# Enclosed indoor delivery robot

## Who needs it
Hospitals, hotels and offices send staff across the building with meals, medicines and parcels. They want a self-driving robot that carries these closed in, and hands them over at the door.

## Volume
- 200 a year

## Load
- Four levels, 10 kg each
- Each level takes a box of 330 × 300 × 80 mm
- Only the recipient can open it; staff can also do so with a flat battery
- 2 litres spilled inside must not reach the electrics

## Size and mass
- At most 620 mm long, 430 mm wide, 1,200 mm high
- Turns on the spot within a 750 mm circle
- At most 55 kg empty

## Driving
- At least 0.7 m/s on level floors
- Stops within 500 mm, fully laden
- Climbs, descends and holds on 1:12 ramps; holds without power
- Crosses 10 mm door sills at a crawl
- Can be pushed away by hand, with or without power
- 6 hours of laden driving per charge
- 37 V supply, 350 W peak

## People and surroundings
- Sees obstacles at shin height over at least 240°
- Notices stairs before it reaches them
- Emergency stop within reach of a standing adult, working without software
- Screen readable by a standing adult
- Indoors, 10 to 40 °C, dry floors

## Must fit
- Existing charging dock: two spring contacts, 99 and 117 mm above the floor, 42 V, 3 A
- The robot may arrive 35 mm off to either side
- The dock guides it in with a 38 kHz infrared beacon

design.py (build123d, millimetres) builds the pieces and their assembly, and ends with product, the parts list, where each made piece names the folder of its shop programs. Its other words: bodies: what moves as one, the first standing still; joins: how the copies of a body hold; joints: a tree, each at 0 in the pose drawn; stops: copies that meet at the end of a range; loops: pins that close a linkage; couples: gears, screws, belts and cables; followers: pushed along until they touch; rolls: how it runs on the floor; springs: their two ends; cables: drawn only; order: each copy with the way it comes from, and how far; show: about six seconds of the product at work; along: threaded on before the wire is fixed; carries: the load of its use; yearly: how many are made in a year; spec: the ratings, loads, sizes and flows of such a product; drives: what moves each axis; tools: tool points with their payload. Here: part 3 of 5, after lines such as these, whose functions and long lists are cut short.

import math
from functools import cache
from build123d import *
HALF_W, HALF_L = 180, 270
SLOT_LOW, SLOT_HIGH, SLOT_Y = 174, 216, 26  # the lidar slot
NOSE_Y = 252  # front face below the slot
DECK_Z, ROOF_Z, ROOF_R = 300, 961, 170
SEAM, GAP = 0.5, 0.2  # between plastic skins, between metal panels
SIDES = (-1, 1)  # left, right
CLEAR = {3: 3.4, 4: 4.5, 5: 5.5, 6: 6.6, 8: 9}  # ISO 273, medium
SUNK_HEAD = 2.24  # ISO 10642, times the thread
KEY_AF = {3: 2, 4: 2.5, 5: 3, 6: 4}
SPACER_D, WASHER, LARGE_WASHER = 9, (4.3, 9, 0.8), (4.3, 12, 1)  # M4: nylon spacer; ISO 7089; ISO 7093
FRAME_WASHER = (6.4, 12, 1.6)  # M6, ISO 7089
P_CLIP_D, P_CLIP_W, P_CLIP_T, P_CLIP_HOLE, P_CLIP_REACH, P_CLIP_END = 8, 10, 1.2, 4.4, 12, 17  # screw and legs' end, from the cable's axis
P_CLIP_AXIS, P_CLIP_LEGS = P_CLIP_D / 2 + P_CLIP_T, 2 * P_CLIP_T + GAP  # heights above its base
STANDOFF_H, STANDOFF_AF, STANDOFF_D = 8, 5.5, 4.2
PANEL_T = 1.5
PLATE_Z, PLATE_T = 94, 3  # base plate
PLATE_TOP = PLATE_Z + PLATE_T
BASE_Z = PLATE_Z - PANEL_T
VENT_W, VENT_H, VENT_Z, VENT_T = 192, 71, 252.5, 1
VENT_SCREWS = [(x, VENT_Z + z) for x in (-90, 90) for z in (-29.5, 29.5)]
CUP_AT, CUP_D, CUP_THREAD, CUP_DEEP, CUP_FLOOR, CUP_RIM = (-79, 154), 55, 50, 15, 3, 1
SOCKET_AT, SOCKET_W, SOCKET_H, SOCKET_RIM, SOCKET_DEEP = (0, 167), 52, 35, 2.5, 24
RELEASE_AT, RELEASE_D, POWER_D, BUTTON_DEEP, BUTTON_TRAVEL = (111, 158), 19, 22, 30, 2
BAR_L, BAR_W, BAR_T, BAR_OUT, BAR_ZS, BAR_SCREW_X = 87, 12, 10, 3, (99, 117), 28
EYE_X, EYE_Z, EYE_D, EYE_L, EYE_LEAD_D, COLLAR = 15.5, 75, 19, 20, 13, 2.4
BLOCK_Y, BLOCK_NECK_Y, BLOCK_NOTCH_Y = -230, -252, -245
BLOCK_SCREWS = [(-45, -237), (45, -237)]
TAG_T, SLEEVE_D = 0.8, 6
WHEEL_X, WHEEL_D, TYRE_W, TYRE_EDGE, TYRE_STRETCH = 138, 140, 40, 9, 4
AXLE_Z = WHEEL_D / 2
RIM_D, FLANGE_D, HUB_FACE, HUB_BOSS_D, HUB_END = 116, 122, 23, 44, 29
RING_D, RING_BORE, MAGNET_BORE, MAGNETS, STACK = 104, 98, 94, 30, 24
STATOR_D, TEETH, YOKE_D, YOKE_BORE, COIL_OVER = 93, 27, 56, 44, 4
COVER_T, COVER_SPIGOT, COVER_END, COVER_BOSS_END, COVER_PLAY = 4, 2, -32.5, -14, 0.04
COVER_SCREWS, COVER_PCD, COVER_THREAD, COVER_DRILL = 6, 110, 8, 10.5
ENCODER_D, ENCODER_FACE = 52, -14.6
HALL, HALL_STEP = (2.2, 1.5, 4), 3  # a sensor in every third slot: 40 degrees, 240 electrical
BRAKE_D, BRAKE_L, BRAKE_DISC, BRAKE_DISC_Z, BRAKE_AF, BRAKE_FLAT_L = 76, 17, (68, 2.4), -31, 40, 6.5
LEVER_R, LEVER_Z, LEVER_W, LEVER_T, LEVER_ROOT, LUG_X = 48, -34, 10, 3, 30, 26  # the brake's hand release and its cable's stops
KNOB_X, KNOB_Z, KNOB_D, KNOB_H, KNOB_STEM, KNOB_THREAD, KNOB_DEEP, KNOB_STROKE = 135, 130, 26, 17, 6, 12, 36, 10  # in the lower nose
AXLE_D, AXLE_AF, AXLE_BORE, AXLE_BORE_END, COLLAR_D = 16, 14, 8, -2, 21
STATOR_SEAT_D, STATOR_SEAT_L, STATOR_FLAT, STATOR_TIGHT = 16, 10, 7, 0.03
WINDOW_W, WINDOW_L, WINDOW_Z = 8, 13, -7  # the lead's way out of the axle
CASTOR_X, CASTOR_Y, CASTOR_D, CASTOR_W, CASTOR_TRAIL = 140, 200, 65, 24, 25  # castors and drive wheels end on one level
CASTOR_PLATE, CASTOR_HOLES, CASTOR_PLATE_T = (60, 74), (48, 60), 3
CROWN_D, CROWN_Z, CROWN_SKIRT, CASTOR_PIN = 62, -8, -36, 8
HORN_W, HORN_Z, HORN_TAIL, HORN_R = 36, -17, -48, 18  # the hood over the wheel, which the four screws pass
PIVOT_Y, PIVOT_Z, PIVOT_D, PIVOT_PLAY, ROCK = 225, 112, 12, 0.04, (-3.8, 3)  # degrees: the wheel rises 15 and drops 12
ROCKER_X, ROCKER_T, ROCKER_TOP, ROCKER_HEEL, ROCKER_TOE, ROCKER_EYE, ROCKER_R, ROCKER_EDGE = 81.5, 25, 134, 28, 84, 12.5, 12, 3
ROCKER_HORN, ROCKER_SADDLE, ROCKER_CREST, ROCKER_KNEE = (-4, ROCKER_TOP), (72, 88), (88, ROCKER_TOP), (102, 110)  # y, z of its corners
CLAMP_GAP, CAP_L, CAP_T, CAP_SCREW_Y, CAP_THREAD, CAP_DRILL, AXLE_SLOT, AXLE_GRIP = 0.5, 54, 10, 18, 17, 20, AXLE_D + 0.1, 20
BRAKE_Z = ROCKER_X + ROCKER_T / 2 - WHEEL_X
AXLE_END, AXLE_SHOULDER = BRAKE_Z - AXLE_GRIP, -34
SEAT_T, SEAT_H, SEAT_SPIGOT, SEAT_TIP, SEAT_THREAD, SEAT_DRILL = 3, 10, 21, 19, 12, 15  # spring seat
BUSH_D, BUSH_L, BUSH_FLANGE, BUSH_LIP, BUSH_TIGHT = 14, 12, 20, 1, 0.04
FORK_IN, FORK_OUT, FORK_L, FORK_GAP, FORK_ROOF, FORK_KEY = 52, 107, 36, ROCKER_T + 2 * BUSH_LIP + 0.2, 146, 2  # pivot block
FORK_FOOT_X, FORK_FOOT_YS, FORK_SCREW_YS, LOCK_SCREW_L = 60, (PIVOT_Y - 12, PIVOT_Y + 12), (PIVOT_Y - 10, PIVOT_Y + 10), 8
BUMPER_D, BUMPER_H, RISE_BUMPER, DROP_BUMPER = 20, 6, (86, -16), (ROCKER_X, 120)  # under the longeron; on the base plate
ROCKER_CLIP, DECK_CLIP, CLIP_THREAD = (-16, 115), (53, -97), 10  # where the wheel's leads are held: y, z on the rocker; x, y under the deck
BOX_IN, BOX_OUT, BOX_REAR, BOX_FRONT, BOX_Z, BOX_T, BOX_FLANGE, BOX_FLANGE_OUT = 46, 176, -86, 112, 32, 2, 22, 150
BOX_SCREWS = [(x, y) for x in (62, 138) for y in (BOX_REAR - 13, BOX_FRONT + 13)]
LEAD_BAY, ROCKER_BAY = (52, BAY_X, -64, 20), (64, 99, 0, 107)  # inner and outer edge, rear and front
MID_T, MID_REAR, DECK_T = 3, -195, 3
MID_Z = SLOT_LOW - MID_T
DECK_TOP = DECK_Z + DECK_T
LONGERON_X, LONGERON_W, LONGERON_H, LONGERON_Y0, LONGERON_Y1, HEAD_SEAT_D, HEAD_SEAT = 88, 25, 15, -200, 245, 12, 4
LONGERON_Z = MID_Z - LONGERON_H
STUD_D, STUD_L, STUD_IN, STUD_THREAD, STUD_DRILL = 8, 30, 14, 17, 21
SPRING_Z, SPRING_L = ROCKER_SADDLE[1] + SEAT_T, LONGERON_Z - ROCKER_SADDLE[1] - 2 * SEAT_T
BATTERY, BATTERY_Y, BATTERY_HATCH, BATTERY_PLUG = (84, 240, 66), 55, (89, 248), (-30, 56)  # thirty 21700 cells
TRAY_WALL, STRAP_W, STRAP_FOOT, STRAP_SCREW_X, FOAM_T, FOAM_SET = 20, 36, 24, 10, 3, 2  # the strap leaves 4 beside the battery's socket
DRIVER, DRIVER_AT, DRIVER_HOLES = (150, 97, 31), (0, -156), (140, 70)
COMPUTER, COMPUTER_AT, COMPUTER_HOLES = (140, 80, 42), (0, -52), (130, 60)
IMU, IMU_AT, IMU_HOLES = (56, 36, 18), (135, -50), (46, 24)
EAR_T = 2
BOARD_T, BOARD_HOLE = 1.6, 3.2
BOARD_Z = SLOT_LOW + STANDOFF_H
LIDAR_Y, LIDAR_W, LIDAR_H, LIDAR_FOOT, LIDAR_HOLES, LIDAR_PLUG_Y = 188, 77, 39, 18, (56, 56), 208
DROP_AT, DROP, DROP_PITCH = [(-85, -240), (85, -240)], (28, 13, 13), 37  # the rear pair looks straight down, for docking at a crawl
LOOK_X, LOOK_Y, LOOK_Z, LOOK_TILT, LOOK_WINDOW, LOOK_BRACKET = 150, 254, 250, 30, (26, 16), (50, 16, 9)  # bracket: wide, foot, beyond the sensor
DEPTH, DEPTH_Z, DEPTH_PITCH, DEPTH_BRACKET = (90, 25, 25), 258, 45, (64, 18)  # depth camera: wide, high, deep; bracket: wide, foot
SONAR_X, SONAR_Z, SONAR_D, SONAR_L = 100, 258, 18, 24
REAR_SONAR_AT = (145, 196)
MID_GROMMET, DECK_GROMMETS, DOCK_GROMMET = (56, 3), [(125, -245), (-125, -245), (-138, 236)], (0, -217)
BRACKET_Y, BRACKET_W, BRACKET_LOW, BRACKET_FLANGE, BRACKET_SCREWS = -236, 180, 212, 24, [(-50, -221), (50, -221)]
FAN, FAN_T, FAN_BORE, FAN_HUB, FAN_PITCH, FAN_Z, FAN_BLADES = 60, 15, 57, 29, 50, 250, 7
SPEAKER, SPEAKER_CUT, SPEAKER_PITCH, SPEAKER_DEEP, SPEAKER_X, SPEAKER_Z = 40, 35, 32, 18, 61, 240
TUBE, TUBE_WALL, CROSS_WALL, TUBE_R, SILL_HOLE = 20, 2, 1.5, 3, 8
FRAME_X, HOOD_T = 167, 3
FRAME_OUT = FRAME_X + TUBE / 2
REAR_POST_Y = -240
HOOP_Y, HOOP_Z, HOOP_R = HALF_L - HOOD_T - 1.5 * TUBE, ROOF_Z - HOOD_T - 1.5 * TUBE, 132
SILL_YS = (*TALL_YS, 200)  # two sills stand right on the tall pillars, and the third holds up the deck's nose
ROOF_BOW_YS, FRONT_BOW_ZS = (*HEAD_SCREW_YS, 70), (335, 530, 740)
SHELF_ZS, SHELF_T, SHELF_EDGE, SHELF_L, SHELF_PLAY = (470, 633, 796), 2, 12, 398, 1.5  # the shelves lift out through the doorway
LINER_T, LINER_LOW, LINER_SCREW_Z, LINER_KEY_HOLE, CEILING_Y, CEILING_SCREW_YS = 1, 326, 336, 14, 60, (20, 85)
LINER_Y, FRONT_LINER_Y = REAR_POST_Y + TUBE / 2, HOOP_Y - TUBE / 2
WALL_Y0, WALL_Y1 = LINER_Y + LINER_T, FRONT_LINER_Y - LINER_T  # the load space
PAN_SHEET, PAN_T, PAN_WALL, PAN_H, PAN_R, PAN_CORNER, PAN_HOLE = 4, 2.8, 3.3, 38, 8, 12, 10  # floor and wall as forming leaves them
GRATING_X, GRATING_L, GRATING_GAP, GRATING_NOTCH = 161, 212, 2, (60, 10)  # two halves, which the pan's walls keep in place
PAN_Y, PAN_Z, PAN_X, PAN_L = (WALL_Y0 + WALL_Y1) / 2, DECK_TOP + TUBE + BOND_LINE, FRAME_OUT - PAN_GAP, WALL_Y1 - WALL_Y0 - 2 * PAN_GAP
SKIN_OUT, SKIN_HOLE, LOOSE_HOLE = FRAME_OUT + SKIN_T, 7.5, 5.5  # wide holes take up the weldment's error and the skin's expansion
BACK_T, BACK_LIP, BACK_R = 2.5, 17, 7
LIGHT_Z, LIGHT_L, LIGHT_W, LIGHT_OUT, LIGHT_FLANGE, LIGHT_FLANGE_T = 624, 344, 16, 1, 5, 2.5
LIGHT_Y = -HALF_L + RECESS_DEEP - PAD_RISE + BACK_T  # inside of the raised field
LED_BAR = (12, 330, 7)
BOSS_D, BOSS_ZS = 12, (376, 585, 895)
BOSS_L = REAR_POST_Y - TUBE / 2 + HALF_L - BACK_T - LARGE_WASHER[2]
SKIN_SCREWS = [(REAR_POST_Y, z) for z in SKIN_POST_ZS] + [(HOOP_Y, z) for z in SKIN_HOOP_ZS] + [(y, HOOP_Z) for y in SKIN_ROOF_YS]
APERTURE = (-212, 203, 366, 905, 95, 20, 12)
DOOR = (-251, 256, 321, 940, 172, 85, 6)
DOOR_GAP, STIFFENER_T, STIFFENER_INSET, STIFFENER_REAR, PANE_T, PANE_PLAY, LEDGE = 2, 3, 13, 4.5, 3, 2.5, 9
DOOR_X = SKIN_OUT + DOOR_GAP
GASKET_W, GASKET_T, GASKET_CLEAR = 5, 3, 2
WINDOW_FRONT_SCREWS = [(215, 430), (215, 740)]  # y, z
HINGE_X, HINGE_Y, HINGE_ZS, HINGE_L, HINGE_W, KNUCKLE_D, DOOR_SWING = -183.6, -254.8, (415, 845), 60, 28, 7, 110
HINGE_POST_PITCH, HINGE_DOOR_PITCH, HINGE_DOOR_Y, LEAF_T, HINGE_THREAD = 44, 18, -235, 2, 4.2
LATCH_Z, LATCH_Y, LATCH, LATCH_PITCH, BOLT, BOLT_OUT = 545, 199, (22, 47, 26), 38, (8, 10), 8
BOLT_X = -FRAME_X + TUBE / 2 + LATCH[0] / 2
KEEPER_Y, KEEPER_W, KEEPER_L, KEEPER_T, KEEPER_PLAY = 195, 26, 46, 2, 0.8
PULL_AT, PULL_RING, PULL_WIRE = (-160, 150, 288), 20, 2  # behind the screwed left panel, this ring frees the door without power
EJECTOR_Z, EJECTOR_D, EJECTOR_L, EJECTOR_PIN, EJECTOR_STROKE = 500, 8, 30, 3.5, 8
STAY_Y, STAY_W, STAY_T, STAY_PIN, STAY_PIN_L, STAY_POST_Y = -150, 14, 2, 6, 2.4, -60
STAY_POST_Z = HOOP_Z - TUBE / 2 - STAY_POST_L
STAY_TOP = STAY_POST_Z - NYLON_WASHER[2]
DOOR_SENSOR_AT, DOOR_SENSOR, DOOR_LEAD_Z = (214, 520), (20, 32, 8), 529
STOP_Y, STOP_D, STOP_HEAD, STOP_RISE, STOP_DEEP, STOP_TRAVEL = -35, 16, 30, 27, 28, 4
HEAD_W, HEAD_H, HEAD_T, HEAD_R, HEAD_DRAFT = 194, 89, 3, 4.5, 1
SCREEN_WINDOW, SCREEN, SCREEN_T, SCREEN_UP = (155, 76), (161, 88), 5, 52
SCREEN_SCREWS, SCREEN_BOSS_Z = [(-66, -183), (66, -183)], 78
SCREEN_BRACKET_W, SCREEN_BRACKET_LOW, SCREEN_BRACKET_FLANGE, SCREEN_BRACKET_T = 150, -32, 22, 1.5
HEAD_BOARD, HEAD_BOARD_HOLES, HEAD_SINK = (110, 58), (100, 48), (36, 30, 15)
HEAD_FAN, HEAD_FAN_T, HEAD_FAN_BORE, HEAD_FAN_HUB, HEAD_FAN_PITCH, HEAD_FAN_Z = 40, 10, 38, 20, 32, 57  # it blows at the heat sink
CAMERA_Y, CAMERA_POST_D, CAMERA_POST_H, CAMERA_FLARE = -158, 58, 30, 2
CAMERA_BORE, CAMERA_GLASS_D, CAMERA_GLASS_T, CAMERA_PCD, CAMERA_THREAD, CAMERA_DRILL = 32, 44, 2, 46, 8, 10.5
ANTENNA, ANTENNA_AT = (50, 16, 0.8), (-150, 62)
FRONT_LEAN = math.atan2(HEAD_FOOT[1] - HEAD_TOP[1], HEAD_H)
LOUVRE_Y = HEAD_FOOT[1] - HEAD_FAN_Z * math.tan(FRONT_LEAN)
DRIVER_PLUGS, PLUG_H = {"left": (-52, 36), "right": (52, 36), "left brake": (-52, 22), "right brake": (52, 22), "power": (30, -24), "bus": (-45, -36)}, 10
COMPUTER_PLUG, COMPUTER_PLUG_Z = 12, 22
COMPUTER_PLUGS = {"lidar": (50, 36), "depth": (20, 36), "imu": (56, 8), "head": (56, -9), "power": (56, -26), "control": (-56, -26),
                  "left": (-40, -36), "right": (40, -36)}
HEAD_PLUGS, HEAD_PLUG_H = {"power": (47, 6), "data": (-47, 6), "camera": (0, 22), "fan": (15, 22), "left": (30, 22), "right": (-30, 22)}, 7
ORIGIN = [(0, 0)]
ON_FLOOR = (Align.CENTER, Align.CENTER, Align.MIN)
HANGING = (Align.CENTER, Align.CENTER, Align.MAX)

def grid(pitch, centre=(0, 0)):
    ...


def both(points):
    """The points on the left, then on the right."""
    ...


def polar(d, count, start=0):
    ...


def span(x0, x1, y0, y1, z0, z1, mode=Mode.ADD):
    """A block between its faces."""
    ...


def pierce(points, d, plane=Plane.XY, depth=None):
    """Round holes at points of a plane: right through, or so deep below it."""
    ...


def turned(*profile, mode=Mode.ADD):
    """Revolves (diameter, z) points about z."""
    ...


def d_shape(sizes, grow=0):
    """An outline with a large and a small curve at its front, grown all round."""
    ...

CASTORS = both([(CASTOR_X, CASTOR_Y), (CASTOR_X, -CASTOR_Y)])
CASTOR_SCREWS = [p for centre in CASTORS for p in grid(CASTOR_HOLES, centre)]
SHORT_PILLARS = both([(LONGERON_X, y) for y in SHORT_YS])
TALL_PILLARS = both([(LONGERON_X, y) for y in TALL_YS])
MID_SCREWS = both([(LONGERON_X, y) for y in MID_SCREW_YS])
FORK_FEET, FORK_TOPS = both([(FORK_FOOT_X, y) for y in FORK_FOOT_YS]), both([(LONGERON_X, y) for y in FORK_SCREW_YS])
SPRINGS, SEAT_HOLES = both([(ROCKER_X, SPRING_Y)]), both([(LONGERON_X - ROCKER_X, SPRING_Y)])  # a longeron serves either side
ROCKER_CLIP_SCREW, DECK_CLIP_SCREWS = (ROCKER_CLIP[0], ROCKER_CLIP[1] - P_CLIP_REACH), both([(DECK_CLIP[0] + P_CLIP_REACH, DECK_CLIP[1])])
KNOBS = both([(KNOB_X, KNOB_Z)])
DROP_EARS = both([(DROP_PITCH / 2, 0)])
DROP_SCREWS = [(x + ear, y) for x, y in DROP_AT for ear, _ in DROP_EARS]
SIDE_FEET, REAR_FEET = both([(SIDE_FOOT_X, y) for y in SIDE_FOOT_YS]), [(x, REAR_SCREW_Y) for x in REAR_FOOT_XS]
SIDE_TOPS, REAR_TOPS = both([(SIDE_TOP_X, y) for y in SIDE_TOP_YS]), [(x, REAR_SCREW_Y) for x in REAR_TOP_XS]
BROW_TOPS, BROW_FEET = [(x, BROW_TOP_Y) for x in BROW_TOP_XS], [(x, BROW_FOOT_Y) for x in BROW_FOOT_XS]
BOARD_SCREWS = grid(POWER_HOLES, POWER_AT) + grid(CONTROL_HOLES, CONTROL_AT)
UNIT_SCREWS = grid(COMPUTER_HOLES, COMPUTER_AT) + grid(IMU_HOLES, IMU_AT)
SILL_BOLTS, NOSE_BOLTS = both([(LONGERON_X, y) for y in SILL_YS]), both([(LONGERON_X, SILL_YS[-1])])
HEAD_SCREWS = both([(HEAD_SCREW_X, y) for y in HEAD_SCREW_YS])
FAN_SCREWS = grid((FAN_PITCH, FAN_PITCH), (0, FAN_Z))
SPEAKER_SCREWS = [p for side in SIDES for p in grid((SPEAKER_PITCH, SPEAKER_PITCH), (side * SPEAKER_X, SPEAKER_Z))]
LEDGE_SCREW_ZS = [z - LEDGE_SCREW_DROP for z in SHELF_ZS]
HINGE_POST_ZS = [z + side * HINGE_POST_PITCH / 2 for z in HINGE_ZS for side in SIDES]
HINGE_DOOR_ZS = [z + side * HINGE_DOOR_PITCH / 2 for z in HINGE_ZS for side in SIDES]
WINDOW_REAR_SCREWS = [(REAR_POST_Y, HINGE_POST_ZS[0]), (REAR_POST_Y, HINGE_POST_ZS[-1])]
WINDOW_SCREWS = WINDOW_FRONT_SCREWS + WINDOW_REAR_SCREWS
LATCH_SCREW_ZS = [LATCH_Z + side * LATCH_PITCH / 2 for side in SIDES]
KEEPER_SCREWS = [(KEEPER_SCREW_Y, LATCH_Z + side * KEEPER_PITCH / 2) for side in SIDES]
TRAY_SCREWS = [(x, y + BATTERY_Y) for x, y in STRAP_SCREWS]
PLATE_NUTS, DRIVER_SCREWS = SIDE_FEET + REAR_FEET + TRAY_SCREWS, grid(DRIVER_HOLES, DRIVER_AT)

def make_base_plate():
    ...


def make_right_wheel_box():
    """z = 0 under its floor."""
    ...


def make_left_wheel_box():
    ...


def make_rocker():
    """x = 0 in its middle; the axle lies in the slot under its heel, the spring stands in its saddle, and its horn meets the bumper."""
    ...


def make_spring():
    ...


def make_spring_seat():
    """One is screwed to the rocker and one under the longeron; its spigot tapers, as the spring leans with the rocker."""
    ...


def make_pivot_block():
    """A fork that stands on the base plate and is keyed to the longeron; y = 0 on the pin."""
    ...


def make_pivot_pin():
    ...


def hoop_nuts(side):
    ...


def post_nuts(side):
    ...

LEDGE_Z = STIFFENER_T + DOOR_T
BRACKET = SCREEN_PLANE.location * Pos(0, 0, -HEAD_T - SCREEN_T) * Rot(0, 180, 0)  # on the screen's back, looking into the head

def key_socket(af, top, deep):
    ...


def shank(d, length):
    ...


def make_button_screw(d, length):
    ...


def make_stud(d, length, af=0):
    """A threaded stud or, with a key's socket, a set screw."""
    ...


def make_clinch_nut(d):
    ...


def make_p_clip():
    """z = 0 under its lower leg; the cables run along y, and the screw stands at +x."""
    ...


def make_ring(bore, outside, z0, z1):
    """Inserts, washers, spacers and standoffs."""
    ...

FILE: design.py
@cache
def make_magnet_ring():
    """A mild steel ring lined with neodymium magnets, N35SH."""
    with BuildPart() as ring:
        with BuildSketch():
            Circle((RING_D - COVER_PLAY) / 2)
            Circle(MAGNET_BORE / 2, mode=Mode.SUBTRACT)
            with PolarLocations((MAGNET_BORE + RING_BORE) / 4 - 0.5, MAGNETS):  # gaps between the magnets
                Rectangle((RING_BORE - MAGNET_BORE) / 2 + 1, 1.2, mode=Mode.SUBTRACT)
        extrude(amount=STACK / 2, both=True)
    return ring.part


TOOTH_W, TOOTH_TIP, COIL_W0, COIL_W1, COIL_R0, COIL_R1 = 4.8, 2.5, 6.4, 9.8, 28.5, 43.5  # the coils widen outward with their slots


@cache
def make_stator():
    """Teeth and yoke are a stack of insulated 0.5 mm electrical steel, M400-50A."""
    with BuildPart() as stator:
        with BuildSketch():
            Circle(STATOR_D / 2)
            Circle(STATOR_D / 2 - TOOTH_TIP, mode=Mode.SUBTRACT)
            with PolarLocations(STATOR_D / 2 - 1, TEETH, 180 / TEETH):  # slot openings
                Rectangle(2 * TOOTH_TIP, 2, mode=Mode.SUBTRACT)
            with PolarLocations((STATOR_D + YOKE_D) / 4 - 1, TEETH):
                Rectangle((STATOR_D - YOKE_D) / 2, TOOTH_W)
            Circle(YOKE_D / 2)
            Circle(YOKE_BORE / 2, mode=Mode.SUBTRACT)
        extrude(amount=STACK / 2, both=True)
        with BuildSketch():  # web with its D-shaped bore
            Circle(YOKE_BORE / 2)
            Circle(STATOR_SEAT_D / 2, mode=Mode.SUBTRACT)
            with Locations((0, STATOR_FLAT)):
                Rectangle(STATOR_SEAT_D, 4, align=(Align.CENTER, Align.MIN))
        extrude(amount=STATOR_SEAT_L)
    return stator.part


@cache
def make_winding():
    """Each tooth carries 30 turns of 0.71 enamelled wire; nine coils in series make a phase, and the phases are joined in star."""
    with BuildPart() as coil:
        for radius, wide in ((COIL_R0, COIL_W0), (COIL_R1, COIL_W1)):
            with BuildSketch(Plane.YZ.offset(radius)):
                RectangleRounded(wide, STACK + 2 * COIL_OVER, 2.5)
        loft()
        Box(STATOR_D, TOOTH_W, STACK, mode=Mode.SUBTRACT)
    with BuildPart() as winding:
        with PolarLocations(0, TEETH):
            add(coil.part)
        turned((2 * COIL_R0 - 1, STACK / 2 + 1), (2 * COIL_R0 + 3, STACK / 2 + 1), (2 * COIL_R0 + 3, STACK / 2 + 3), (2 * COIL_R0 - 1, STACK / 2 + 3))  # links
    return winding.part


@cache
def make_hall_board():
    """It lies on the windings' ends; its three sensors sit in slot openings at the air gap, facing the magnets."""
    face, slot, (deep, wide, long) = -STACK / 2 - COIL_OVER, 360 / TEETH, HALL
    with BuildPart() as board:
        with BuildSketch(Plane.XZ):
            with Locations((STATOR_D / 2, face)):
                Rectangle(10, 1, align=(Align.MAX, Align.MAX))
        revolve(axis=Axis.Z, revolution_arc=(2 * HALL_STEP + 1) * slot)
        with Locations((0, 0, face)):
            with PolarLocations((STATOR_D - deep) / 2 - GAP, 3, slot / 2, 3 * HALL_STEP * slot):
                Box(deep, wide, COIL_OVER + long, align=ON_FLOOR)
    return board.part


@cache
def make_encoder_reader():
    face = -STACK / 2
    with BuildPart() as board:
        turned((YOKE_BORE - 4, face), (YOKE_D, face), (YOKE_D, face - 1), (YOKE_BORE - 4, face - 1))
        with Locations((ENCODER_D / 2 - 2, 0, face - 1)):
            Box(4, 4, 0.6, align=HANGING)
    return board.part


def double_d(d, af):
    with BuildSketch() as shape:
        Circle(d / 2)
        Rectangle(d, af, mode=Mode.INTERSECT)
    return shape.sketch


@cache
def make_brake_body():
    """Magnet, springs, armature and counter plate; the axle's flats take its torque."""
    (disc, thick), end, throat = BRAKE_DISC, BRAKE_Z + BRAKE_L, HUB_BOSS_D + 4
    low, high = BRAKE_DISC_Z - GAP / 2, BRAKE_DISC_Z + thick + GAP / 2
    with BuildPart() as body:
        turned((0, BRAKE_Z), (BRAKE_D - 2, BRAKE_Z), (BRAKE_D, BRAKE_Z + 1), (BRAKE_D, end), (throat, end), (throat, high), (disc + 2, high), (disc + 2, low),
               (throat, low), (throat, AXLE_SHOULDER), (0, AXLE_SHOULDER))
        extrude(double_d(AXLE_D + 0.1, AXLE_AF + 0.1), BRAKE_Z, mode=Mode.SUBTRACT)
        span(-1.5 * LEVER_W, 1.5 * LEVER_W, LEVER_ROOT - 3, BRAKE_D, LEVER_Z - (LEVER_T + GAP) / 2, LEVER_Z + (LEVER_T + GAP) / 2, Mode.SUBTRACT)
        for side in SIDES:  # a stop for the cable's sheath on either hand
            span(side * LUG_X, side * (LUG_X + LEVER_T), 24, LEVER_R + LEVER_W / 2, LEVER_Z - LEVER_W / 2, LEVER_Z + LEVER_W / 2)
        pierce([(LEVER_R, LEVER_Z)], 2, Plane.YZ)
    return body.part


@cache
def make_brake_lever():
    """Swung either way about the axle, its cam draws the armature off the disc."""
    with BuildPart() as lever:
        with BuildSketch(Plane.XY.offset(LEVER_Z)) as arm:
            with Locations((0, LEVER_ROOT)):
                Rectangle(LEVER_W, LEVER_R + LEVER_W / 2 - LEVER_ROOT, align=(Align.CENTER, Align.MIN))
            fillet(arm.vertices().group_by(Axis.Y)[-1], 4)
        extrude(amount=LEVER_T / 2, both=True)
        pierce([(0, LEVER_R)], 4)  # for the cable's nipple
    return lever.part


@cache
def make_knob_sleeve():
    """z = 0 on the panel's face; the cable's sheath ends in its tail."""
    with BuildPart() as sleeve:
        turned((KNOB_STEM + 0.1, 2), (KNOB_THREAD + 4, 2), (KNOB_THREAD + 4, 0), (KNOB_THREAD, 0), (KNOB_THREAD, -16), (KNOB_THREAD - 2, -16),
               (KNOB_THREAD - 2, -KNOB_DEEP), (KNOB_STEM + 0.1, -KNOB_DEEP))
    return sleeve.part


@cache
def make_brake_knob():
    with BuildPart() as knob:
        turned((0, -3 * KNOB_STROKE), (KNOB_STEM, -3 * KNOB_STROKE), (KNOB_STEM, 2), (KNOB_THREAD, 2), (KNOB_THREAD, KNOB_H - 8), (KNOB_D, KNOB_H - 5),
               (KNOB_D, KNOB_H - 2), (KNOB_D - 4, KNOB_H), (0, KNOB_H))
    return knob.part


@cache
def make_brake_disc():
    disc, thick = BRAKE_DISC
    with BuildPart() as lining:
        with BuildSketch(Plane.XY.offset(BRAKE_DISC_Z)):
            Circle(disc / 2)
            add(double_d(HUB_BOSS_D + GAP, BRAKE_AF + GAP), mode=Mode.SUBTRACT)
        extrude(amount=thick)
    return lining.part


@cache
def make_bush():
    with BuildPart() as bush:
        turned((PIVOT_D, BUSH_LIP), (BUSH_FLANGE, BUSH_LIP), (BUSH_FLANGE, 0), (BUSH_D + BUSH_TIGHT, 0), (BUSH_D + BUSH_TIGHT, BUSH_LIP - BUSH_L + 0.8),
               (BUSH_D - 0.6, BUSH_LIP - BUSH_L), (PIVOT_D, BUSH_LIP - BUSH_L))
    return bush.part


@cache
def make_window_grommet():
    """Lines the axle's window."""
    with BuildPart() as grommet:
        for y0, y1, wide in ((AXLE_BORE / 2 + 1, COLLAR_D / 2, WINDOW_W + 0.4), (COLLAR_D / 2, COLLAR_D / 2 + 1, WINDOW_W + 3)):
            with BuildSketch(Plane.XZ.offset(-y0)):
                with Locations((0, WINDOW_Z)):
                    SlotOverall(WINDOW_L + 0.4, wide, rotation=90)
                    SlotOverall(WINDOW_L - 2, WINDOW_W - 2, rotation=90, mode=Mode.SUBTRACT)
            extrude(amount=y0 - y1)
    return grommet.part


@cache
def make_lead_bush():
    """Closes the axle's bore and grips the motor's lead."""
    with BuildPart() as bush:
        turned((5, -1.5), (AXLE_BORE + 3, -1.5), (AXLE_BORE + 3, 0), (AXLE_BORE + 0.6, 0), (AXLE_BORE + 0.6, 5), (AXLE_BORE - 1, 7), (5, 7))
    return bush.part


@cache
def make_bumper():
    with BuildPart() as bumper:
        Cone(0.42 * BUMPER_D, BUMPER_D / 2, BUMPER_H, align=HANGING)
    return bumper.part


CASTOR_AXLE = (0, -CASTOR_TRAIL, CASTOR_D / 2 - PLATE_Z)  # from the middle of the plate's top


@cache
def make_castor_plate():
    with BuildPart() as plate:
        with BuildSketch():
            RectangleRounded(*CASTOR_PLATE, 6)
        extrude(amount=-CASTOR_PLATE_T)
        pierce(grid(CASTOR_HOLES), CLEAR[6])
        turned((0, -1), (50, -1), (50, -5), (46, CROWN_Z + GAP), (12, CROWN_Z + GAP), (12, CROWN_Z - 5), (18, CROWN_Z - 5), (16, CROWN_Z - 8),
               (0, CROWN_Z - 8))  # ball race and king pin
    return plate.part


@cache
def make_castor_fork():
    y, foot = -CASTOR_TRAIL, CASTOR_AXLE[2] - 13
    with BuildPart() as fork:
        with BuildSketch(Plane.XZ):
            with BuildLine():
                crown = Polyline((HORN_W / 2 + 2, foot), (0, foot), (0, CROWN_Z), (CROWN_D / 2 - 2, CROWN_Z), (CROWN_D / 2, CROWN_Z - 2),
                                 (CROWN_D / 2, CROWN_SKIRT))
                TangentArc(crown @ 1, crown @ 0, tangent=(0, -1))
            make_face()
        revolve(axis=Axis.Z)
        with BuildSketch(Plane.YZ) as hood:
            with Locations((HORN_TAIL, foot)):
                Rectangle(-HORN_TAIL, HORN_Z - foot, align=Align.MIN)
            fillet(hood.vertices().group_by(Axis.X)[0], HORN_R)
        extrude(amount=HORN_W / 2, both=True)
        with BuildSketch(Plane.YZ):  # cut away ahead of the wheel
            Polygon((CROWN_D, -26), (CROWN_D / 2 - 4, -26), (y + 2, foot - 1), (CROWN_D, foot - 1), align=None)
        extrude(amount=CROWN_D, both=True, mode=Mode.SUBTRACT)
        with BuildSketch(Plane.XZ):
            with Locations((0, -PLATE_Z)):
                RectangleRounded(CASTOR_W + 6, 2 * (PLATE_Z - 22), 8)
        extrude(amount=CROWN_D, both=True, mode=Mode.SUBTRACT)
        turned((0, 0), (12.2, 0), (12.2, CROWN_Z - 4.8), (20, CROWN_Z - 4.8), (20, -24), (0, -24), mode=Mode.SUBTRACT)
        with Locations(Location(CASTOR_AXLE, (0, 90, 0))):
            Cylinder(CASTOR_PIN / 2, HORN_W + 1)
    return fork.part


@cache
def make_castor_wheel():
    with BuildPart() as wheel:
        with Locations(Location(CASTOR_AXLE, (0, 90, 0))):
            Cylinder(CASTOR_D / 2, CASTOR_W)
        fillet(wheel.edges().filter_by(GeomType.CIRCLE), 7)
        with Locations(Location(CASTOR_AXLE, (0, 90, 0))):
            Cylinder(CASTOR_PIN, CASTOR_W + 5.6)
            Cylinder(CASTOR_PIN / 2 + 0.05, HORN_W, mode=Mode.SUBTRACT)
    return wheel.part

# ================================================================ bought: electrics
def make_battery():
    with BuildPart() as pack:
        Box(*BATTERY, align=ON_FLOOR)
        fillet(pack.edges(), 4)
        with Locations((BATTERY_PLUG[0], -BATTERY[1] / 2, BATTERY_PLUG[1])):  # XT60 socket
            Box(16, 16, 8, mode=Mode.SUBTRACT)
    return pack.part


def make_battery_pad():
    with BuildPart() as pad:
        Box(STRAP_W - 4, BATTERY[1] - 20, FOAM_T, align=HANGING)
    return pad.part


def boxed_unit(size, holes, d, fins=0):
    """A case with a screw ear at each end, and cooling fins."""
    wide, long, high = size
    body = holes[0] - 10
    with BuildPart() as unit:
        Box(body, long, high, align=ON_FLOOR)
        fillet(unit.edges().filter_by(Axis.Z), 3)
        Box(wide, long, EAR_T, align=ON_FLOOR)
        pierce(grid(holes), CLEAR[d])
        if fins:
            with Locations((0, 0, high)):
                with GridLocations(7, 0, fins, 1):
                    Box(4, long, 6, align=HANGING, mode=Mode.SUBTRACT)
    return unit.part


def make_driver():
    with BuildPart() as driver:
        add(boxed_unit(DRIVER, DRIVER_HOLES, 4))
        with Locations(*[(x, y, DRIVER[2]) for x, y in DRIVER_PLUGS.values()]):
            Box(22, 10, PLUG_H, align=ON_FLOOR)
        with Locations((0, 0, DRIVER[2])):
            with GridLocations(7, 0, 15, 1):
                Box(4, 34, 5, align=HANGING, mode=Mode.SUBTRACT)
    return driver.part


def make_computer():
    with BuildPart() as computer:
        add(boxed_unit(COMPUTER, COMPUTER_HOLES, 3, 15))
        with Locations(*[(x, y, COMPUTER_PLUG_Z) for x, y in COMPUTER_PLUGS.values()]):
            Box(COMPUTER_PLUG, COMPUTER_PLUG, 9)
    return computer.part


def make_imu():
    return boxed_unit(IMU, IMU_HOLES, 3)


def make_lidar():
    with BuildPart() as lidar:
        with BuildSketch():
            RectangleRounded(LIDAR_W, LIDAR_W, 12)
        extrude(amount=LIDAR_FOOT)
        turned((0, LIDAR_FOOT), (LIDAR_W - 4, LIDAR_FOOT), (LIDAR_W - 10, LIDAR_H - 2), (LIDAR_W - 14, LIDAR_H), (0, LIDAR_H))
        pierce(grid(LIDAR_HOLES), 3, -Plane.XY, 8)
        pierce([(0, LIDAR_PLUG_Y - LIDAR_Y)], 10, Plane.XY.offset(4), 4)  # socket
    return lidar.part


@cache
def make_drop_sensor():
    with BuildPart() as sensor:
        Box(*DROP, align=ON_FLOOR)
        with BuildSketch():
            SlotCenterToCenter(DROP_PITCH, 8)
        extrude(amount=EAR_T)
        pierce(DROP_EARS, CLEAR[3])
        with Locations((-7, 0), (7, 0)):  # lenses
            Cylinder(3.5, 2, align=HANGING)
    return sensor.part


def make_depth_camera():
    """z = 0 on its back."""
    wide, high, deep = DEPTH
    with BuildPart() as camera:
        with BuildSketch():
            SlotOverall(wide, high)
        extrude(amount=deep)
        pierce([(x, 0) for x in (-32, -12, 18, 32)], 9, Plane.XY.offset(deep), 0.5)  # two imagers, projector, colour lens
        pierce(both([(DEPTH_PITCH / 2, 0)]), 3, -Plane.XY, 6)
    return camera.part


@cache
def make_panel_part(d, head, head_h, deep, mouth=0, mouth_deep=0):
    """A threaded barrel with a rim, for a round hole: buttons, jack, sonar."""
    with BuildPart() as part:
        turned((0, head_h), (head - 1.2, head_h), (head, head_h - 0.6), (head, 0), (d, 0), (d, -min(deep, 16)), (d - 2, -min(deep, 16)),
               (d - 2, -deep - 1), (0, -deep - 1))
        with Locations((-d / 5, 0, -deep), (d / 5, 0, -deep)):  # terminals
            Box(0.5, 2.8, 6, align=HANGING)
        if mouth:
            pierce([(0, 0)], mouth, Plane.XY.offset(head_h), mouth_deep)
    return part.part


def make_button_cap(d, low, high):
    with BuildPart() as cap:
        turned((0, low), (d, low), (d, high - 0.4), (d - 0.8, high), (0, high))
    return cap.part


def make_stop_head():
    with BuildPart() as head:
        with Locations((0, 0, STOP_RISE)):
            Cylinder(STOP_HEAD / 2, STOP_RISE / 2, align=HANGING)
        fillet(head.edges().group_by(Axis.Z)[-1], 7)
        turned((0, 4), (13, 4), (13, STOP_RISE - 5), (0, STOP_RISE - 5))
    return head.part


def make_charge_socket():
    wide, high = SOCKET_W - 2 * SOCKET_RIM, SOCKET_H - 2 * SOCKET_RIM
    with BuildPart() as socket:
        Box(wide, high, SOCKET_DEEP, align=HANGING)
        with BuildSketch():
            Rectangle(SOCKET_W, SOCKET_H)
        extrude(amount=1.5)
        with BuildSketch(Plane.XY.offset(1.5)) as mouth:  # keyed by two bevelled corners
            Rectangle(wide - 4, high - 4)
            chamfer(mouth.vertices().group_by(Axis.Y)[-1], 7)
        extrude(amount=-18, mode=Mode.SUBTRACT)
        with Locations(*[(x, y, -SOCKET_DEEP - 4) for x, y in ((-11, -3), (11, -3), (0, 4))]):
            Box(2, 5, SOCKET_DEEP, align=ON_FLOOR)
        for side in SIDES:  # barbs
            with BuildSketch(Plane.XZ):
                Polygon((side * wide / 2, -PANEL_T), (side * (wide / 2 + 0.6), -PANEL_T), (side * wide / 2, -PANEL_T - 6), align=None)
            extrude(amount=5, both=True)
    return socket.part


@cache
def make_dock_eye():
    with BuildPart() as eye:
        Cylinder(EYE_D / 2, EYE_L + 1, align=ON_FLOOR)
        fillet(eye.edges().group_by(Axis.Z)[-1], 2)
    return eye.part


def make_fan_frame(size, thick, bore, hub, pitch):
    with BuildPart() as frame:
        with BuildSketch():
            RectangleRounded(size, size, 4)
            Circle(bore / 2, mode=Mode.SUBTRACT)
        extrude(amount=thick)
        with Locations((0, 0, thick)):
            Cylinder(hub / 2, 2.4, align=HANGING)
            Box(size, 3, 2.4, align=HANGING)
            Box(3, size, 2.4, align=HANGING)
        Cylinder(1.5, thick, align=ON_FLOOR)
        pierce(grid((pitch, pitch)), CLEAR[3])
    return frame.part


def make_fan_rotor(thick, bore, hub):
    with BuildPart() as rotor:
        with Locations((0, 0, (thick - 2.4) / 2)):
            Cylinder(hub / 2, thick - 3)
            with PolarLocations((hub + bore) / 4 - 1.8, FAN_BLADES):
                Box((bore - hub) / 2, thick - 2, 1, rotation=(45, 0, 0))
        Hole(1.55)
    return rotor.part


@cache
def make_speaker():
    with BuildPart() as speaker:
        with BuildSketch():
            RectangleRounded(SPEAKER, SPEAKER, 3)
        extrude(amount=EAR_T)
        turned((0, 0), (SPEAKER_CUT - 1, 0), (26, -9), (28, -9), (28, -SPEAKER_DEEP), (0, -SPEAKER_DEEP))
        turned((0, EAR_T), (SPEAKER_CUT - 3, EAR_T), (12, -4), (0, -2), mode=Mode.SUBTRACT)  # cone
        pierce(grid((SPEAKER_PITCH, SPEAKER_PITCH)), CLEAR[3])
    return speaker.part


def make_led_bar():
    with BuildPart() as bar:
        Box(*LED_BAR, align=HANGING)
        Box(LED_BAR[0] - 3, LED_BAR[1] - 4, 3, align=HANGING, mode=Mode.SUBTRACT)
        with Locations((0, 0, -3)):
            with GridLocations(0, 16, 1, 20):
                Box(5, 5, 1.5, align=ON_FLOOR)
    return bar.part


def make_screen():
    with BuildPart() as screen:
        span(-SCREEN[0] / 2, SCREEN[0] / 2, -SCREEN[1] / 2, SCREEN[1] / 2, -HEAD_T - SCREEN_T, -HEAD_T)
        with BuildSketch():  # touch glass, flush in the window
            RectangleRounded(*SCREEN_WINDOW, 1.5)
        extrude(amount=-HEAD_T)
    return screen.part


def make_head_board():
    with BuildPart() as board:
        Box(*HEAD_BOARD, BOARD_T, align=ON_FLOOR)
        pierce(grid(HEAD_BOARD_HOLES), BOARD_HOLE)
        for x, y, wide, long, high in ((0, 0, *HEAD_SINK), (-30, 0, 20, 24, 3), (28, 8, 12, 9, 1.2), (28, -8, 12, 9, 1.2)):  # heat sink, modem, memory
            span(x - wide / 2, x + wide / 2, y - long / 2, y + long / 2, BOARD_T, BOARD_T + high)
        with Locations(*[(x, y, BOARD_T) for x, y in HEAD_PLUGS.values()]):
            Box(12, 8, HEAD_PLUG_H, align=ON_FLOOR)
    return board.part


def make_camera():
    with BuildPart() as camera:
        with BuildSketch():
            RectangleRounded(CAMERA_PCD + 8, CAMERA_BORE + 4, 4)
        extrude(amount=-EAR_T)
        turned((0, -6), (CAMERA_BORE - 2, -6), (CAMERA_BORE - 2, 16), (18, 16), (18, CAMERA_POST_H), (13, CAMERA_POST_H),
               (12, CAMERA_POST_H - 1.5), (0, CAMERA_POST_H - 0.5))
        pierce(polar(CAMERA_PCD, 2), CLEAR[3])
    return camera.part


@cache
def make_antenna():
    with BuildPart() as antenna:
        Box(*ANTENNA, align=ON_FLOOR)
    return antenna.part


# ================================================================ bought: door fittings
@cache
def make_gasket():
    with BuildPart() as gasket:
        with BuildSketch():
            add(d_shape(APERTURE, GASKET_CLEAR + GASKET_W))
            add(d_shape(APERTURE, GASKET_CLEAR), mode=Mode.SUBTRACT)
        extrude(amount=GASKET_T)
    return gasket.part


def hinge_leaf(face, root, web, spans):
    span(face, face + LEAF_T, root, HINGE_W, -HINGE_L / 2, HINGE_L / 2)
    for z0, z1 in spans:
        with BuildSketch(Plane.XY.offset(z0)) as knuckle:
            Circle(KNUCKLE_D / 2)
            Polygon(*web, align=None)
        extrude(knuckle.sketch, z1 - z0)


LEAF_DOOR, LEAF_POST = -DOOR_X - HINGE_X, -FRAME_OUT - HINGE_X  # the faces that bear, from the pin


@cache
def make_hinge_fixed():
    with BuildPart() as leaf:
        hinge_leaf(LEAF_POST - LEAF_T, 2.3, [(0, 0), (3.2, 0), (3.2, 2.3), (5, 2.3), (5, 4.1), (2.2, 4.1)], [(-HINGE_L / 2, -18), (18, HINGE_L / 2)])
        Cylinder(1.5, HINGE_L)
        with BuildSketch(Plane.YZ.offset(LEAF_POST)):  # extruded collars lengthen the threads
            with Locations(*[(REAR_POST_Y - HINGE_Y, side * HINGE_POST_PITCH / 2) for side in SIDES]):
                Circle(3)
        extrude(amount=-HINGE_THREAD)
        pierce([(REAR_POST_Y - HINGE_Y, side * HINGE_POST_PITCH / 2) for side in SIDES], 4, Plane.YZ)
        pierce([(HINGE_DOOR_Y - HINGE_Y, side * HINGE_DOOR_PITCH / 2) for side in SIDES], 7.5, Plane.YZ)
    return leaf.part


@cache
def make_hinge_moving():
    with BuildPart() as leaf:
        hinge_leaf(LEAF_DOOR, 4.4, [(0, 0), (3, 0), (4, 5), (LEAF_DOOR, 5), (LEAF_DOOR, 2)], [(-17.9, 17.9)])
        Hole(1.53)
        span(LEAF_DOOR - 1, LEAF_DOOR + GAP, 2, DOOR[0] + STIFFENER_REAR - HINGE_Y, -HINGE_L, HINGE_L, Mode.SUBTRACT)  # cranked under the frame's rim
        pierce([(REAR_POST_Y - HINGE_Y, side * HINGE_POST_PITCH / 2) for side in SIDES], 8, Plane.YZ)
        with Locations(*[Plane.YZ.offset(LEAF_DOOR + LEAF_T) * Pos(HINGE_DOOR_Y - HINGE_Y, side * HINGE_DOOR_PITCH / 2) for side in SIDES]):
            CounterSinkHole(CLEAR[3] / 2, 3 * SUNK_HEAD / 2, counter_sink_angle=90)
    return leaf.part


@cache
def make_shoulder_screw(length):
    """z = 0 on the shoulder's end."""
    with BuildPart() as screw:
        turned(*shank(4, 4), (4, 0), (STAY_PIN, 0), (STAY_PIN, length), (10, length), (10, length + 2), (0, length + 2))
        key_socket(KEY_AF[4], length + 2, 2)
    return screw.part


def make_latch_body():
    """The origin lies where the bolt comes out."""
    wide, long, high = LATCH
    with BuildPart() as body:
        span(-wide / 2, wide / 2, 0, long, -high / 2, high / 2)
        span(-wide / 2, EAR_T - wide / 2, HOOP_Y - LATCH_Y - 7, HOOP_Y - LATCH_Y + 7, -LATCH_PITCH / 2 - 5, LATCH_PITCH / 2 + 5)
        pierce([(HOOP_Y - LATCH_Y, side * LATCH_PITCH / 2) for side in SIDES], CLEAR[4], Plane.YZ)
        span(-BOLT[0] / 2 - 0.1, BOLT[0] / 2 + 0.1, 0, 3 * BOLT_OUT, -BOLT[1] / 2 - 0.1, BOLT[1] / 2 + 0.1, Mode.SUBTRACT)
    return body.part


def make_latch_bolt():
    with BuildPart() as bolt:
        with BuildSketch():  # bevelled toward the door
            Polygon((BOLT[0] / 2, -BOLT_OUT), (BOLT[0] / 2, 2 * BOLT_OUT), (-BOLT[0] / 2, 2 * BOLT_OUT), (-BOLT[0] / 2, -1), (BOLT[0] / 2 - 0.8, -BOLT_OUT), align=None)
        extrude(amount=BOLT[1] / 2, both=True)
    return bolt.part


def make_pull_ring():
    with BuildPart() as ring:
        Torus(PULL_RING / 2, PULL_WIRE / 2)
    return ring.part


def make_ejector():
    """z = 0 on its nose."""
    with BuildPart() as body:
        turned(*shank(EJECTOR_D, EJECTOR_L), (EJECTOR_D, 0), (EJECTOR_PIN + 0.1, 0), (EJECTOR_PIN + 0.1, -2 * EJECTOR_STROKE), (0, -2 * EJECTOR_STROKE))
    return body.part


def make_ejector_pin():
    with BuildPart() as pin:
        with Locations((0, 0, DOOR_GAP)):
            Cylinder(EJECTOR_PIN / 2, 2 * EJECTOR_STROKE, align=HANGING)
        fillet(pin.edges().group_by(Axis.Z)[-1], 1)
    return pin.part


def make_door_sensor():
    with BuildPart() as sensor:
        Box(*DOOR_SENSOR, align=ON_FLOOR)
        fillet(sensor.edges().filter_by(Axis.Z), 2)
    return sensor.part


# ================================================================ where every copy stands
def up(points, z):
    return [Pos(x, y, z) for x, y in points]


def down(points, z):
    return [Pos(x, y, z) * Rot(180, 0, 0) for x, y in points]


def rearward(points, y):
    return [Pos(x, y, z) * Rot(90, 0, 0) for x, z in points]


def forward(points, y):
    return [Pos(x, y, z) * Rot(-90, 0, 0) for x, z in points]


def sideways(points, x, way):
    """Looking along +x or -x, upright."""
    return [Plane((x, y, z), (0, way, 0), (way, 0, 0)).location for y, z in points]


def within(frames, places):
    return [frame * place for frame in frames for place in places]


REAR, REAR_INSIDE = -HALF_L, -HALF_L + PANEL_T
WHEELS = [place for side in SIDES for place in sideways([(0, AXLE_Z)], side * WHEEL_X, side)]
ROCKERS, TURNED = up(both([(ROCKER_X, 0)]), 0), [Rot(0, 0, 180), Rot(0, 0, 0)]  # a left copy is the right one turned round
CASTOR_FRAMES = [Pos(x, y, PLATE_Z) * Rot(0, 0, 0 if y > 0 else 180) for x, y in CASTORS]
BATTERY_Z = PLATE_Z - PANEL_T
BOARD_TOP = BOARD_Z + BOARD_T
BOSSES = both([(FRAME_X, z) for z in BOSS_ZS])
LEDGE_SCREWS, LINER_SCREWS = both([(FRAME_X, z) for z in LEDGE_SCREW_ZS]), both([(FRAME_X, LINER_SCREW_Z)])
SEATS = [place for spring in SPRINGS for place in up([spring], ROCKER_SADDLE[1]) + down([spring], LONGERON_Z)]
LEAD_CLIPS = [plane.location for side in SIDES for plane in (Plane((side * (ROCKER_X - ROCKER_T / 2), *ROCKER_CLIP), (0, 0, -1), (-side, 0, 0)),
                                                             Plane((side * DECK_CLIP[0], DECK_CLIP[1], MID_Z), (side, 0, 0), (0, 0, -1)))]
PAN_PLACE = Pos(0, PAN_Y, PAN_Z + PAN_H) * Rot(0, 180, 0)
LOOKS = [Pos(x, y, LOOK_Z) * Rot(90 - LOOK_TILT, 0, 0) for x, y in both([(LOOK_X, LOOK_Y)])]
BAR_SCREWS = [(BAR_SCREW_X, z) for z in BAR_ZS]
LEFT_DOOR = -DOOR_X - STIFFENER_T
HEAD = Pos(0, 0, ROOF_Z)
BEHIND_SCREEN = HEAD * BRACKET
CAMERA = HEAD * Pos(0, CAMERA_Y, HEAD_H)
HEAD_FAN_PLACE = HEAD * Pos(0, LOUVRE_Y - HEAD_T / math.cos(FRONT_LEAN), HEAD_FAN_Z) * Rot(90 + math.degrees(FRONT_LEAN), 0, 0)
FRAME_Z, BOW_Z, CEILING_Z = DECK_TOP + TUBE / 2, HOOP_Z + TUBE, HOOP_Z - TUBE / 2 - LINER_T

AT = {
    "Castor nut": up(CASTOR_SCREWS, PLATE_TOP),
    "Castor screw": down(CASTOR_SCREWS, PLATE_Z - CASTOR_PLATE_T),
    "Box nut": up(both(BOX_SCREWS), PLATE_TOP),
    "Box screw": down(both(BOX_SCREWS), PLATE_Z - BOX_T),
    "Bumper": [place for rise, drop in zip(both([RISE_BUMPER]), both([DROP_BUMPER])) for place in up([rise], LONGERON_Z) + down([drop], PLATE_TOP)],
    "Spring": up(SPRINGS, SPRING_Z),
    "Spring seat": SEATS,
    "Seat screw": within(SEATS, up(ORIGIN, SEAT_H)),
    "Lead clip": LEAD_CLIPS,
    "Clip washer": within(LEAD_CLIPS, up([(P_CLIP_REACH, 0)], P_CLIP_LEGS)),
    "Clip screw": within(LEAD_CLIPS, up([(P_CLIP_REACH, 0)], P_CLIP_LEGS + WASHER[2])),
    "Clip nut": up(DECK_CLIP_SCREWS, SLOT_LOW),
    "Edging": [Pos(side * LEAD_BAY[0], sum(LEAD_BAY[2:]) / 2, PLATE_Z + PLATE_T / 2) * turn for side, turn in zip(SIDES, TURNED)],
    "Brake knob": forward(KNOBS, NOSE_Y),
    "Knob nut": rearward(KNOBS, NOSE_Y - MID_T),
    "Pivot block": [Pos(0, PIVOT_Y, 0) * turn for turn in TURNED],
    "Pivot pin": [place for side in SIDES for place in sideways([(PIVOT_Y, PIVOT_Z)], side * FORK_IN, side)],
    "Pivot screw": down(both([(FORK_FOOT_X, PIVOT_Y)]), PIVOT_Z - (PIVOT_D - PIVOT_PLAY) / 2 - LOCK_SCREW_L),
    "Pivot bush": [place for side in SIDES for way in SIDES for place in sideways([(PIVOT_Y, PIVOT_Z)], side * ROCKER_X + way * ROCKER_T / 2, way)],
    "Pivot foot screw": down(FORK_FEET, PLATE_Z),
    "Cap screw": down(both([(ROCKER_X, side * CAP_SCREW_Y) for side in SIDES]), AXLE_Z - AXLE_AF / 2 - CAP_T),
    "Cover screw": within(WHEELS, down(polar(COVER_PCD, COVER_SCREWS), -TYRE_W / 2 - COVER_T)),
    "Short pillar": up(SHORT_PILLARS, PLATE_TOP),
    "Pillar screw": down(SHORT_PILLARS, PLATE_Z),
    "Longeron screw": up(SHORT_PILLARS + FORK_TOPS, MID_Z - HEAD_SEAT),
    "Tall pillar": up(TALL_PILLARS, SLOT_LOW),
    "Middle deck screw": up(MID_SCREWS, SLOT_LOW),
    "Pillar stud": up(TALL_PILLARS, SLOT_LOW + STUD_IN),
    "Plate nut": up(PLATE_NUTS, PLATE_TOP),
    "Tray screw": down(TRAY_SCREWS, BATTERY_Z - PANEL_T),
    "Driver nut": down(DRIVER_SCREWS, PLATE_Z),
    "Driver screw": up(DRIVER_SCREWS, PLATE_TOP + EAR_T),
    "Drop sensor": up(DROP_AT, PLATE_TOP),
    "Drop sensor screw": up(DROP_SCREWS, PLATE_TOP + EAR_T),
    "Sensor nut": within(LOOKS, down(DROP_EARS, -PANEL_T)),
    "Sensor screw": within(LOOKS, up(DROP_EARS, EAR_T)),
    "Depth camera screw": rearward(both([(DEPTH_PITCH / 2, DEPTH_Z)]), HALF_L - DEPTH[2] - PANEL_T),
    "Lidar screw": down(grid(LIDAR_HOLES, (0, LIDAR_Y)), MID_Z),
    "Board standoff": up(BOARD_SCREWS, SLOT_LOW),
    "Standoff screw": down(BOARD_SCREWS, MID_Z),
    "Board screw": up(BOARD_SCREWS, BOARD_TOP),
    "Unit screw": up(UNIT_SCREWS, SLOT_LOW + EAR_T),
    "Grommet": up([DOCK_GROMMET], PLATE_TOP) + up([MID_GROMMET], SLOT_LOW) + up(DECK_GROMMETS, DECK_TOP),
    "Panel pin": up(SIDE_TOPS, DECK_TOP),
    "Panel nut": down(REAR_TOPS + BROW_TOPS + BRACKET_SCREWS, DECK_Z - PANEL_T),
    "Panel top screw": up(REAR_TOPS + BROW_TOPS + BRACKET_SCREWS, DECK_TOP),
    "Panel foot screw": down(SIDE_FEET + REAR_FEET, BASE_Z),
    "Brow nut": down(BROW_FEET, MID_Z),
    "Vent nut": forward(VENT_SCREWS, REAR_INSIDE),
    "Bracket nut": forward(FAN_SCREWS + SPEAKER_SCREWS, BRACKET_Y + PANEL_T),
    "Brow screw": up(BROW_FEET, SLOT_LOW + PANEL_T),
    "Vent screw": rearward(VENT_SCREWS, REAR - VENT_T),
    "Charging bar": rearward([(0, z) for z in BAR_ZS], REAR + BAR_T - BAR_OUT),
    "Bar sleeve": forward(BAR_SCREWS, REAR + BAR_T - BAR_OUT),
    "Ring tag": forward(BAR_SCREWS, BLOCK_NECK_Y),
    "Bar screw": forward(BAR_SCREWS, BLOCK_NECK_Y + TAG_T) + forward([(-x, z) for x, z in BAR_SCREWS], BLOCK_NECK_Y),
    "Dock eye": rearward(both([(EYE_X, EYE_Z)]), REAR + EYE_L),
    "Block insert": up(BLOCK_SCREWS, PLATE_Z),
    "Block screw": up(BLOCK_SCREWS, PLATE_TOP),
    "Sonar": forward(both([(SONAR_X, SONAR_Z)]), HALF_L) + rearward(both([REAR_SONAR_AT]), REAR),
    "Sonar nut": rearward(both([(SONAR_X, SONAR_Z)]), HALF_L - PANEL_T) + forward(both([REAR_SONAR_AT]), REAR_INSIDE),
    "Loudspeaker": rearward(both([(SPEAKER_X, SPEAKER_Z)]), BRACKET_Y),
    "Loudspeaker screw": rearward(SPEAKER_SCREWS, BRACKET_Y - EAR_T),
    "Fan screw": rearward(FAN_SCREWS, BRACKET_Y - FAN_T),
    "Rivet nut": [Pos(side * FRAME_X, y, 0) * Plane(point, z_dir=out).location
                  for side in SIDES for y, holes in ((0, hoop_nuts(side)), (REAR_POST_Y, post_nuts(side))) for point, out in holes],
    "Cable clip": rearward([(-125, 350), (125, 450), (125, 650), (125, 850)], LINER_Y)
    + sideways([(HOOP_Y, 400)], TUBE - FRAME_OUT, 1) + down([(PULL_AT[0], PULL_AT[1] + 2 * PULL_RING)], DECK_Z),
    "Rail": within(up(both([(FRAME_X, (HOOP_Y + REAR_POST_Y) / 2)]), FRAME_Z), [Rot(0, 0, 90)]),
    "Sill": up([(0, y) for y in SILL_YS], FRAME_Z),
    "Bow": up([(0, y) for y in ROOF_BOW_YS], BOW_Z) + [Pos(0, HOOP_Y + TUBE, z) for z in FRONT_BOW_ZS],
    "Frame nut": down(NOSE_BOLTS, DECK_Z),
    "Frame washer": up(SILL_BOLTS, DECK_TOP + CROSS_WALL),
    "Frame screw": up(SILL_BOLTS, DECK_TOP + CROSS_WALL + FRAME_WASHER[2]),
    "Pan plug": up(SILL_BOLTS, PAN_Z + PAN_T),
    "Grating": up([(0, PAN_Y + side * (GRATING_L + GRATING_GAP) / 2) for side in SIDES], PAN_Z + PAN_T),
    "Shelf": [Pos(0, (WALL_Y0 + WALL_Y1) / 2, z) for z in SHELF_ZS],
    "Ledge": [Pos(0, y, z) * turn for y, turn in zip((WALL_Y0, WALL_Y1), TURNED[::-1]) for z in SHELF_ZS],
    "Ledge screw": forward(LEDGE_SCREWS, WALL_Y0 + SHELF_T) + rearward(LEDGE_SCREWS, WALL_Y1 - SHELF_T),
    "Liner screw": forward(LINER_SCREWS, WALL_Y0) + rearward(LINER_SCREWS, WALL_Y1),
    "Ceiling screw": down([(side * FRAME_X, y) for y in CEILING_SCREW_YS for side in SIDES], CEILING_Z),
    "Friction washer": down([(-FRAME_X, STAY_POST_Y)], STAY_POST_Z) + down([(-FRAME_X, STAY_POST_Y)], STAY_TOP - STAY_T),
    "Keeper washer": sideways(KEEPER_SCREWS, KEEPER_T - DOOR_X, 1),
    "Keeper screw": sideways(KEEPER_SCREWS, KEEPER_T + WASHER[2] - DOOR_X, 1),
    "Skin screw": [place for side in SIDES for place in sideways(SKIN_SCREWS, side * SKIN_OUT, side)],
    "Skin boss": forward(BOSSES, REAR + BACK_T),
    "Boss insert": forward(BOSSES, REAR + BACK_T + BOSS_L),
    "Boss washer": forward(BOSSES, REAR + BACK_T + BOSS_L),
    "Back screw": forward(BOSSES, REAR_POST_Y - TUBE / 2 + TUBE_WALL),
    "Gasket": sideways(ORIGIN, GAP - SKIN_OUT - GASKET_T, 1) + sideways(ORIGIN, SKIN_OUT - GAP, 1),  # squeezed from both sides
    "Pane": sideways(ORIGIN, -DOOR_X - LEDGE_Z - PANE_T, 1) + sideways(ORIGIN, DOOR_X + LEDGE_Z, 1),
    "Window spacer": sideways(WINDOW_SCREWS, SKIN_OUT, 1),
    "Window front screw": sideways(WINDOW_FRONT_SCREWS, FRAME_OUT, -1),
    "Window rear screw": sideways(WINDOW_REAR_SCREWS, FRAME_OUT - TUBE_WALL, -1),
    "Window nut": sideways(WINDOW_SCREWS, DOOR_X + STIFFENER_T, 1),
    "Hinge leaf": [Pos(HINGE_X, HINGE_Y, z) for z in HINGE_ZS],
    "Hinge screw": sideways([(REAR_POST_Y, z) for z in HINGE_POST_ZS], TUBE_WALL - FRAME_OUT, 1),
    "Door screw": sideways([(HINGE_DOOR_Y, z) for z in HINGE_DOOR_ZS], LEAF_T - DOOR_X, 1),
    "Latch screw": sideways([(HOOP_Y, z) for z in LATCH_SCREW_ZS], TUBE - FRAME_OUT + EAR_T, 1),
    "Head insert": down(HEAD_SCREWS, ROOF_Z),
    "Head screw": down(HEAD_SCREWS, BOW_Z + TUBE / 2 - CROSS_WALL),
    "Screen insert": down(SCREEN_SCREWS, ROOF_Z + SCREEN_BOSS_Z),
    "Screen screw": down(SCREEN_SCREWS, ROOF_Z + SCREEN_BOSS_Z - SCREEN_BRACKET_T),
    "Head standoff": within([BEHIND_SCREEN], up(grid(HEAD_BOARD_HOLES), 0)),
    "Head board screw": within([BEHIND_SCREEN], up(grid(HEAD_BOARD_HOLES), STANDOFF_H + BOARD_T)),
    "Camera screw": within([CAMERA], down(polar(CAMERA_PCD, 2), -HEAD_T - EAR_T)),
    "Antenna": [HEAD * Pos(side * (HEAD_W / 2 - HEAD_T), 0, 0) * Rot(0, -side * HEAD_DRAFT, 0) * sideways([ANTENNA_AT], 0, -side)[0] for side in SIDES],
}
POWER_BUTTON, RELEASE_BUTTON, STOP_BUTTON = rearward([CUP_AT], REAR + CUP_DEEP)[0], rearward([RELEASE_AT], REAR)[0], Pos(0, STOP_Y, ROOF_Z)

FAN_PLACE, LATCH_PLACE = rearward([(0, FAN_Z)], BRACKET_Y)[0], Pos(BOLT_X, LATCH_Y, LATCH_Z)
EJECTOR, ON_STIFFENER = sideways([(HOOP_Y, EJECTOR_Z)], -SKIN_OUT, -1)[0], sideways(ORIGIN, -DOOR_X, 1)[0]
LIGHT = rearward([(0, LIGHT_Z)], LIGHT_Y + LIGHT_FLANGE_T)[0]

if __name__ == "__main__":
    assembly = Compound(children=[
        Pos(0, 0, PLATE_Z) * make_base_plate(),  # Base plate-1
        *[at * make_clinch_nut(6) for at in AT["Castor nut"]],  # Castor nut
        *[at * make_castor_plate() for at in CASTOR_FRAMES],  # Castor plate
        *[at * make_castor_fork() for at in CASTOR_FRAMES],  # Castor fork
        *[at * make_castor_wheel() for at in CASTOR_FRAMES],  # Castor wheel
        *[at * make_button_screw(6, 12) for at in AT["Castor screw"]],  # Castor screw
        Pos(0, 0, BOX_Z) * make_left_wheel_box(),  # Left wheel box-1
        Pos(0, 0, BOX_Z) * make_right_wheel_box(),  # Right wheel box-1
        *[at * make_clinch_nut(5) for at in AT["Box nut"]],  # Box nut
        *[at * make_button_screw(5, 10) for at in AT["Box screw"]],  # Box screw
        *[at * make_pivot_block() for at in AT["Pivot block"]],  # Pivot block
        *[at * make_button_screw(6, 12) for at in AT["Pivot foot screw"]],  # Pivot foot screw
        *[at * make_pivot_pin() for at in AT["Pivot pin"]],  # Pivot pin
        *[at * make_stud(5, LOCK_SCREW_L, KEY_AF[4]) for at in AT["Pivot screw"]],  # Pivot screw
        *[at * make_rocker() for at in ROCKERS],  # Rocker
        *[at * make_bush() for at in AT["Pivot bush"]],  # Pivot bush
        *[at * make_bumper() for at in AT["Bumper"]],  # Bumper
        *[at * make_spring() for at in AT["Spring"]],  # Spring
        *[at * make_spring_seat() for at in AT["Spring seat"]],  # Spring seat
        *[at * make_button_screw(5, 20) for at in AT["Seat screw"]],  # Seat screw
        *[at * make_p_clip() for at in AT["Lead clip"]],  # Lead clip
        *[at * make_ring(*WASHER[:2], 0, WASHER[2]) for at in AT["Clip washer"]],  # Clip washer
